Electricians and support fitters hang cable trays, ladders, enclosures and brackets on 41 x 41 steel strut channel. They need a threaded fixing point anywhere along the channel's mouth, without drilling and without reaching its ends. They often work one-handed on a ladder, with the channel upright or overhead. The product is a long spring channel nut for M10 bolts: it goes in from the front, stays where it is put until the fitting is bolted on, can be shifted along, and comes out again undamaged.

Use is indoors, with some damp during building work. Bolts come in mixed lengths. Fittings must lie flat on the channel.

We make metal fixings and small hardware. We have turning, moulding, press, milling, wire and assembly shops and a toolroom, and regular suppliers of castings, heat treatment, coatings, bar, strip and wire.

| Item | Target or limit |
|---|---|
| Channel (BS 6946) | 41.3 mm outside, 2.5 mm wall, 22.2 mm mouth, lips turned in 7 mm |
| Thread | M10 x 1.5, ISO 261 and ISO 965 |
| Working pull out of the channel | 4,890 N |
| Working slip load along the channel | 3,560 N |
| Bolt tightening torque | 36 N m, without the nut turning or giving way |
| Hold on the lips before bolting | at least 5 N |
| Force to fit by thumb | at most 15 N |
| Free depth for the bolt behind the nut | at least 20 mm |
| Mass | at most 40 g, as fitters carry them by the hundred |
| Corrosion | no red rust in indoor use |
| Volume | 1,000,000 a year |
| Works cost | at most €0.20 |

## Design

**What the channel allows**

The channel fixes most of the outline. Its mouth is 22.2 mm, the space between its side walls is 41.3 - 2 x 2.5 = 36.3 mm, and the lips' edges stand 41.3 - 2.5 - 7 = 31.8 mm above the floor. The nut has to pass the mouth, then span both lips, whose centres are 22.2 + 2.5 = 24.7 mm apart. So it goes in lengthwise and makes a quarter turn.

For the loads I work to 4,890 N of pull and 3,560 N of slip. The tightening torque is a separate case, and probably the harder one.

**Turning in, and then not turning**

A bar 19 mm wide passes the mouth with 1.6 mm a side. To take both lips with metal outside them, it needs to be about 35 mm long. A plain rectangle of 35 x 19 mm measures 39.8 mm over its corners and cannot turn in 36.3 mm. If I round all four corners it turns, but then it has no positive stop when the bolt is tightened.

So I cut back only two diagonally opposite corners. Over these the nut measures 35.7 mm, which passes the walls with 0.3 mm a side. The other two stay full at 39.8 mm and meet the walls about 4 degrees past square. A bolt tightens clockwise, so the nut also turns in clockwise, and the bolt drives it onto its stop. The two contacts lie 16.4 mm apart along the channel, so even the whole 36 N m puts only 36,000 / 16.4 = 2,200 N on each corner.

**Gripping the lips**

Two grooves cross the gripping face, 24.7 mm apart. They are 5.5 mm wide at the mouth, 3.3 mm at the floor and 1.8 mm deep. The sloping walls lead the lips in. The teeth are 0.8 mm high, so the lips sink 1.0 mm before they touch a crest, and the walls then keep the nut from turning back. At the stop a 2.5 mm lip lies 4 degrees askew and needs about 2.5 + 19 x tan 4.2° = 3.9 mm. The groove is 4.3 mm wide at the crests, so it fits.

Each groove has seven teeth at 3 mm pitch, growing from the two walls in turn. Shared evenly, the slip load is 3,560 / 14 = 254 N a tooth. The teeth must be harder than the lips if they are to bite.

**Thickness against mass**

The pull bends the nut between the lips, and the weakest section is beside the hole. Half the load acts about 3.2 mm from the centre, where half a 10 mm ring has its middle, so the lever to the lip is 12.35 - 3.2 = 9.2 mm and the moment 2,445 x 9.2 = 22.5 N m. At 8 mm thick, with 9 mm of steel left beside the thread and 2 mm edge radii, the section modulus is about 85 mm³. That gives about 260 MPa.

Mild steel C15 as rolled would yield at that, and even quenched I expect its core to yield at about 350 MPa, too little for the bolt's preload. So the nut is C45, which hardens right through and at 34 HRC yields at about 800 MPa: the heat treatment that hardens the teeth also carries the load. At 7 mm the pull's stress would be about 350 MPa and the nut's plastic limit about 77 N m, less than the 91 N m that an oiled bolt brings at full torque. At 9.5 mm the torque case would be easier, but the nut gains over 6 g and the product passes 40 g. I stay at 8 mm, which leaves the torque case open.

**Holding it until the bolt comes**

A clip on the outside of the lips would lie where the fitting must lie flat, so the spring goes behind the nut and pushes off the channel's floor. It has to leave the middle free for the bolt. A coil does that: 19 mm outside, it passes the mouth like the nut, and its 16.8 mm bore leaves 3.4 mm all round an M10 bolt.

The coil stands 36.6 mm high when free. Seated, it is compressed 11.8 mm; while the nut turns 1 mm clear of the lips, 13.8 mm. With 1.1 mm wire, a mean diameter of 17.9 mm and 3.47 open turns, the rate is 81,500 x 1.1⁴ / (8 x 17.9³ x 3.47) = 0.75 N/mm. That gives 8.8 N seated and 10.3 N under the thumb. Rate goes with the fourth power of the wire: 1.3 mm would need about 20 N, and 0.9 mm would hold with only about 4 N.

The spring only has to stay attached, since its working force presses it onto the nut. Welding would soften hard-drawn wire and burn its zinc. Instead the wire ends in a cranked tail that lies in a notch in the nut's back, and a punch closes the notch's walls over it. The notch follows the tail's ramp as well as its foot, which keeps the crank from swivelling. It is 1.6 mm deep for 1.1 mm wire, so the punch has 0.5 mm of stroke before it reaches the wire.

**A million for twenty cents**

One minute of milling per nut would take some 16,700 machine hours a year, so the nut has to come off a press. I buy round-edge flat bar at the finished 19 x 8 mm, so the long sides need no work. It comes annealed soft, as C45 is harder to coin than mild steel. A progressive die pierces the hole at 8 mm and parts the nuts with one shaped punch. Coining then presses in the grooves, teeth, notch and both chamfers. That asks for sloping walls and no undercuts, and every coined form here has them. Coining also spreads the ends from 34 mm at the back to 35 mm at the gripping face, and I count that spread in the turning and stop corners.

The hole is drilled to 8.5 mm and tapped before hardening. Between the chamfers 6.2 mm of full thread remains. I tap to 6G: 8 microns of zinc on the flanks takes 4 x 0.008 = 0.032 mm off the pitch diameter, and 6G leaves that room.

The nuts are hardened right through in bulk, then tempered to about 34 HRC, because the staked place still has to move. They are tumbled, barrel plated and baked before the springs go on, since springs would tangle in the barrel. The spring is formed from wire bought with its zinc on, so it needs no plating. Bar and wire are bought; the bolt is the fitter's.

**Putting it together**

The plated nut lies in a nest, grooves down. The spring drops over a pin in the hole with its tail in the notch, and one press stroke stakes it. C45 is also harder to stake than mild steel, so before release a trial must show that the notch's walls close on the wire without cracking. Then the spring is checked for squareness and hold, and the thread is gauged.

**Check against the brief**

- Channel fit: met at the nominal sizes. 19 mm passes 22.2 mm, and 35.7 mm turns in 36.3 mm. The 0.3 mm a side is small, so the coining die must size the ends, and a channel rolled narrow could bind. Before release the turn must be worked out in the narrowest channel that BS 6946 allows, and the turning corners cut back further if they touch.
- Thread: met by design, M10 x 1.5 right through; gauged after plating.
- Pull, 4,890 N: to be tested. Alone it gives about 260 MPa beside the hole against 800 MPa, but in use the bolt's preload is already there, and bends the nut much harder.
- Slip, 3,560 N: to be tested, as it depends on how the teeth bite.
- Torque, 36 N m: to be tested, and the weakest point. The corners stop the nut. But with a dry zinc thread the preload is about 36 / (0.26 x 0.010) = 13.8 kN, which bends the nut with some 63 N m. An oiled bolt, at about 0.18 instead of 0.26, bends it with 63 x 0.26 / 0.18 = 91 N m. In case-hardened C15 the core would first yield near 30 N m of bending, and with the hard case counted I estimate the full plastic limit at 67 N m: an oiled bolt would bend the nut through, and a tray hung overhead could then fall. C45 at 34 HRC first yields near 800 x 85 / 1,000 = 68 N m, so an oiled bolt can leave it slightly bent, a miss, as it must come out undamaged. Its plastic limit is 1.5 x 68 = 102 N m. That is enough down to a factor of 63 x 0.26 / 102 = 0.16. Greased or waxed bolts can fall below it, and the nut may not stand 36 N m with them, so I propose 20 N m on the pack for these, short of the brief's 36: even at a factor of 0.10 the preload is then 20 / (0.10 x 0.010) = 20 kN, the same as with an oiled bolt at 36 N m. To keep the nut straight, oiled bolts must come down to about 36 x 68 / 91 = 27 N m and greased ones to 15 N m, or the nut be thicker and the mass limit higher. That is for the buyer to decide, so both cases stay open. If samples give way, with dry or oiled bolts, the torque must come down or the mass limit up.
- Hold, 5 N: met, 8.8 N.
- Thumb force, 15 N: met, 10.3 N.
- Bolt depth, 20 mm: met, 24.8 mm to the floor.
- Mass, 40 g: met, 35 g.
- Corrosion: to be tested, with 5 to 8 microns of zinc on the nut.
- Volume: not shown yet. Press, wire former and staking suit it, but cycle times, above all for drilling and tapping, must be worked out.
- Cost: not costed. Finished-width bar, coined features, bulk hardening and pre-coated wire serve it, but material, each operation and plating must be priced against the €0.20.

Two weak spots remain. When the nut is slid along, the spring's end turn drags on the floor; the outer teeth support the nut 9 mm to each side, 31.8 mm above the floor, so it can tip once friction passes about 9 / 31.8 = 0.28. Dry zinc can rub harder than that, so shifting along is not yet met: the end turn needs a low-friction coating, proved by a sliding trial. And only preload locks the thread, so the bolt's torque belongs in the service check.

design.py (build123d, millimetres) builds the pieces and their assembly, and ends with product, the parts list, where each made piece names the folder of its shop programs. Its other words: bodies: what moves as one, the first standing still; joins: how the copies of a body hold; joints: a tree, each at 0 in the pose drawn; springs: their two ends; order: each copy with the way it comes from, and how far; show: about six seconds of the product at work; set: formed after fitting; hosted: borne by the machine named in part_of; part_of: the larger machine; yearly: how many are made in a year; spec: the ratings, loads, sizes and flows of such a product; tools: tool points with their payload.

FILE: design.py
from build123d import *


# Strut channel 41 x 41 to BS 6946, which the nut fits
channel_size, channel_wall, channel_mouth, channel_lip = 41.3, 2.5, 22.2, 7

# Nut: round-edge flat bar with sheared ends
length, width, thickness, edge_r = 34, 19, 8, 2  # strut nut: passes the mouth, and turns between the walls
turn_r = 17  # half of each end curves away to a turning corner; the other half runs straight to a stop corner
swell_length, swell_turn_r = 35, 20  # coining spreads the ends; the stop corners meet the walls 4 degrees past square
swell_h, swell_runout_h = 3, 6
thread_d, thread_pitch = 10, 1.5  # ISO 261 M10; tapped 6G to leave room for the zinc, drawn at size
core_d = thread_d - thread_pitch
pierced_d = 8  # leaves stock for the core drill
chamfer_d, chamfer_angle = 10.8, 110
lead_in_d, lead_in_angle = 10.5, 90  # on the gripping face, where it takes away the pierced hole's break-out

# Toothed grooves, wide enough to take the channel's lips with the nut turned to its stop
groove_spacing = channel_mouth + channel_wall
groove_w, groove_floor_w, groove_depth = 5.5, 3.3, 1.8
teeth, tooth_pitch, tooth_h = 7, 3, 0.8
tooth_root_w, tooth_tip_w, tooth_crest_w = 2.4, 1.2, 0.2

# Spring: a left-hand coil, wound upward from where it rests on the nut's back
wire_d, coil_d = 1.1, 19
coil_r, coil_z = (coil_d - wire_d) / 2, wire_d / 2
winding = [(390, 1.4), (30, 5), (1160, 9.7), (60, 5), (410, 1.3)]  # degrees, pitch
tail_angle = 16  # from the nut's cross direction
tail_l, ramp_foot, ramp_head, tail_bend_r = 11.8, 6.5, 1.5, 4  # measured along the tail from the coil

# Notch for the tail, and the stake across it
notch_w, notch_depth = 2, 1.6
notch_floor_w = 0.8  # the wire beds on the floor and between both walls
stake_at, stake_angle = 8.4, 18  # along the tail, and off square to it
stake_l, stake_w, stake_floor_l, stake_floor_w = 6.2, 2.2, 4.4, 0.8
stake_depth = notch_depth - wire_d  # the punch goes down to the wire
lip_l, lip_gap = 1.9, 0.4  # the two lips that it closes on the wire

spring_place = Location((0, 0, thickness), (0, 0, -tail_angle))
tail_place = spring_place * Pos(-coil_r, 0, 0)
across_tail = Plane(tail_place * Plane.XZ.location)
tail_z = wire_d / 2 - notch_depth
free_height = coil_z + sum(degrees / 360 * pitch for degrees, pitch in winding) + wire_d / 2

# The spring stands at its free height; the channel compresses its 3.5 open turns, at 0.75 N/mm
under_lips = channel_size - channel_wall - channel_lip
press_travel = thickness + free_height - under_lips + 1  # to turn, 1 clear of the lips: 10.3 N
seated_travel = thickness + free_height - under_lips - (groove_depth - tooth_h)  # teeth on the lips: 8.8 N
full_travel = sum(degrees / 360 * (pitch - wire_d) for degrees, pitch in winding)  # until the coils touch


def trapezoid(base_w, top_w, height):
    return [(-base_w / 2, 0), (base_w / 2, 0), (top_w / 2, height), (-top_w / 2, height)]


def groove():
    """The room of one groove; its teeth grow from the two walls in turn."""
    with BuildPart() as room:
        with BuildSketch(Plane.XZ):
            Polygon(*trapezoid(groove_w, groove_floor_w, groove_depth), align=None)
        extrude(amount=width / 2 + 0.5, both=True)
        for i in range(teeth):
            for wall, w in ((1, tooth_root_w), (-1, tooth_tip_w)):
                with BuildSketch(Plane.YZ.offset((-1) ** i * wall * groove_w / 2)):
                    with Locations(((i - (teeth - 1) / 2) * tooth_pitch, groove_depth - tooth_h)):
                        Polygon(*trapezoid(tooth_crest_w, w, tooth_h), align=None)
            loft(mode=Mode.SUBTRACT)
    return room.part


def notch():
    """The room of the notch: it follows the tail's foot and ramp, so that its walls keep the crank from swivelling."""
    with BuildPart() as room:
        for along, z in ((tail_l + edge_r, -notch_depth), (ramp_foot, -notch_depth), (ramp_head, 0)):
            with BuildSketch(across_tail.offset(along - wire_d / 4)):
                with Locations((0, z)):
                    Polygon(*trapezoid(notch_floor_w, notch_w, notch_depth), align=None)
        loft(ruled=True)
    return room.part


def end_cut():
    """The room beyond one end, as sheared and coined."""
    swelled, cropped = (swell_length, swell_turn_r), (length, turn_r)
    with BuildPart() as cut:
        for z, (over_all, r) in ((-1, swelled), (swell_h, swelled), (swell_runout_h, cropped), (thickness + 1, cropped)):
            with BuildSketch(Plane.XY.offset(z)):
                with BuildLine():
                    turning = JernArc((over_all / 2, 0), (0, 1), r, 45)
                    Polyline(turning @ 1, (length, width), (length, -width), (over_all / 2, -width), turning @ 0)
                make_face()
        loft(ruled=True)
    return cut.part


def open_nut():
    """The nut with its notch still open."""
    end, lip_groove, tail_notch = end_cut(), groove(), notch()
    with BuildPart() as nut:
        # Bar
        with BuildSketch(Plane.YZ):
            RectangleRounded(width, thickness, edge_r, align=(Align.CENTER, Align.MIN))
        extrude(amount=swell_length / 2 + 1, both=True)
        # Ends
        with PolarLocations(0, 2):
            add(end, mode=Mode.SUBTRACT)
        # Hole, chamfered at both mouths
        for mouth, d, angle in ((Pos(0, 0, thickness), chamfer_d, chamfer_angle), (Rot(180, 0, 0), lead_in_d, lead_in_angle)):
            with Locations(mouth):
                CounterSinkHole(thread_d / 2, d / 2, counter_sink_angle=angle)
        # Grooves and notch
        with PolarLocations(groove_spacing / 2, 2):
            add(lip_groove, mode=Mode.SUBTRACT)
        add(tail_notch, mode=Mode.SUBTRACT)
    return nut.part


def make_nut():
    unstaked = open_nut()
    stake = Plane(tail_place * Location((0, -stake_at, 0), (0, 0, -stake_angle)))
    with BuildPart() as nut:
        # Lips: the notch's walls, driven onto the wire's shoulders
        with BuildSketch(stake.offset(tail_z)):
            Rectangle(stake_floor_l, lip_l)
        extrude(amount=wire_d / 2)
        with BuildSketch(across_tail):
            with Locations((0, tail_z)):
                Circle(wire_d / 2)
                Rectangle(lip_gap, wire_d, align=(Align.CENTER, Align.MIN))
        extrude(amount=tail_l, mode=Mode.SUBTRACT)
        add(unstaked)
        # The punch's mark
        with BuildSketch(stake):
            Rectangle(stake_l, stake_w)
        with BuildSketch(stake.offset(-stake_depth)):
            Rectangle(stake_floor_l, stake_floor_w)
        loft(mode=Mode.SUBTRACT)
    return nut.part


def make_spring():
    tail = [(-coil_r, -along, z) for along, z in ((tail_l, tail_z), (ramp_foot, tail_z), (ramp_head, coil_z), (0, coil_z))]
    with BuildPart() as spring:
        # Tail: a foot in the notch, and a ramp up to the coil
        with BuildLine():
            FilletPolyline(*tail, radius=tail_bend_r)
        with BuildSketch(Plane(tail[0], z_dir=(0, 1, 0))):
            Circle(wire_d / 2)
        sweep()
        # Coil
        angle, z = 180, coil_z
        for degrees, pitch in winding:
            rise = pitch * degrees / 360
            with BuildLine():
                turns = Helix(pitch, rise, coil_r, center=(0, 0, z), lefthand=True, mode=Mode.PRIVATE)
                add(turns.rotate(Axis.Z, angle))
            with BuildSketch(Plane.XZ.rotated((0, 0, angle))):
                with Locations((coil_r, z)):
                    Circle(wire_d / 2)
            sweep(is_frenet=True)
            angle, z = angle - degrees, z + rise
    return spring.part


if __name__ == "__main__":
    assembly = Compound(children=[
        Location((0, 0, 0)) * make_nut(),  # Nut-1
        spring_place * make_spring(),  # Spring-1
    ])

product = {
    "name": "Long spring channel nut M10",
    "yearly": 1000000,
    "part_of": "strut channel 41 x 41",
    "pieces": {
        "Nut": {"folder": "nut", "material": "steel C45", "finish": "zinc steel", "set": True,
                "threads": [{"male": False, "d": thread_d, "pitch": thread_pitch, "from": [0, 0, 0], "to": [0, 0, thickness]}]},
        "Spring": {"folder": "spring", "material": "spring steel", "finish": "zinc steel"},
    },
    # The spring's end turn stands on the channel's floor; its staked tail travels with the nut
    "bodies": {"end turn": ["Spring-1"], "nut": ["Nut-1"]},
    # Only the coil's length changes: nut and spring make the quarter turn, and slide along the channel, as one
    "joints": [{"name": "fit", "type": "slide", "on": "end turn", "moves": "nut", "at": [0, 0, thickness], "axis": [0, 0, 1],
                "range": [0, full_travel], "hosted": True}],
    "springs": [{"copy": "Spring-1", "from": ["nut", [0, 0, thickness]], "to": ["end turn", [0, 0, thickness + free_height]]}],
    "joins": [["Nut-1", "Spring-1", "stake"]],
    "order": [{"put": ["Nut-1"]}, {"put": ["Spring-1"], "from": [0, 0, 1], "travel": 10}],
    "show": [{"move": {"fit": press_travel}, "seconds": 2}, {"move": {"fit": seated_travel}, "seconds": 1.5},
             {"move": {"fit": press_travel}, "seconds": 1}, {"move": {"fit": 0}, "seconds": 1.5}],
    "spec": {
        "size": [swell_length, width, thickness + free_height], "grams": 35,
        "mates": [["Nut-1", "strut nut"], ["Nut-1", "M10"]],
        "swap": {"pull": [0, 0, -1], "grip": "Nut-1", "release": "take out the bolt, press, and turn back 90 degrees", "live": False, "tools": True},
        # Pull-out and slip, which the bolt brings to the thread and the channel's lips carry
        "loads": [{"on": "Nut-1", "newtons": 4890, "way": [0, 0, -1]}, {"on": "Nut-1", "newtons": 3560, "way": [0, 1, 0]}],
    },
}
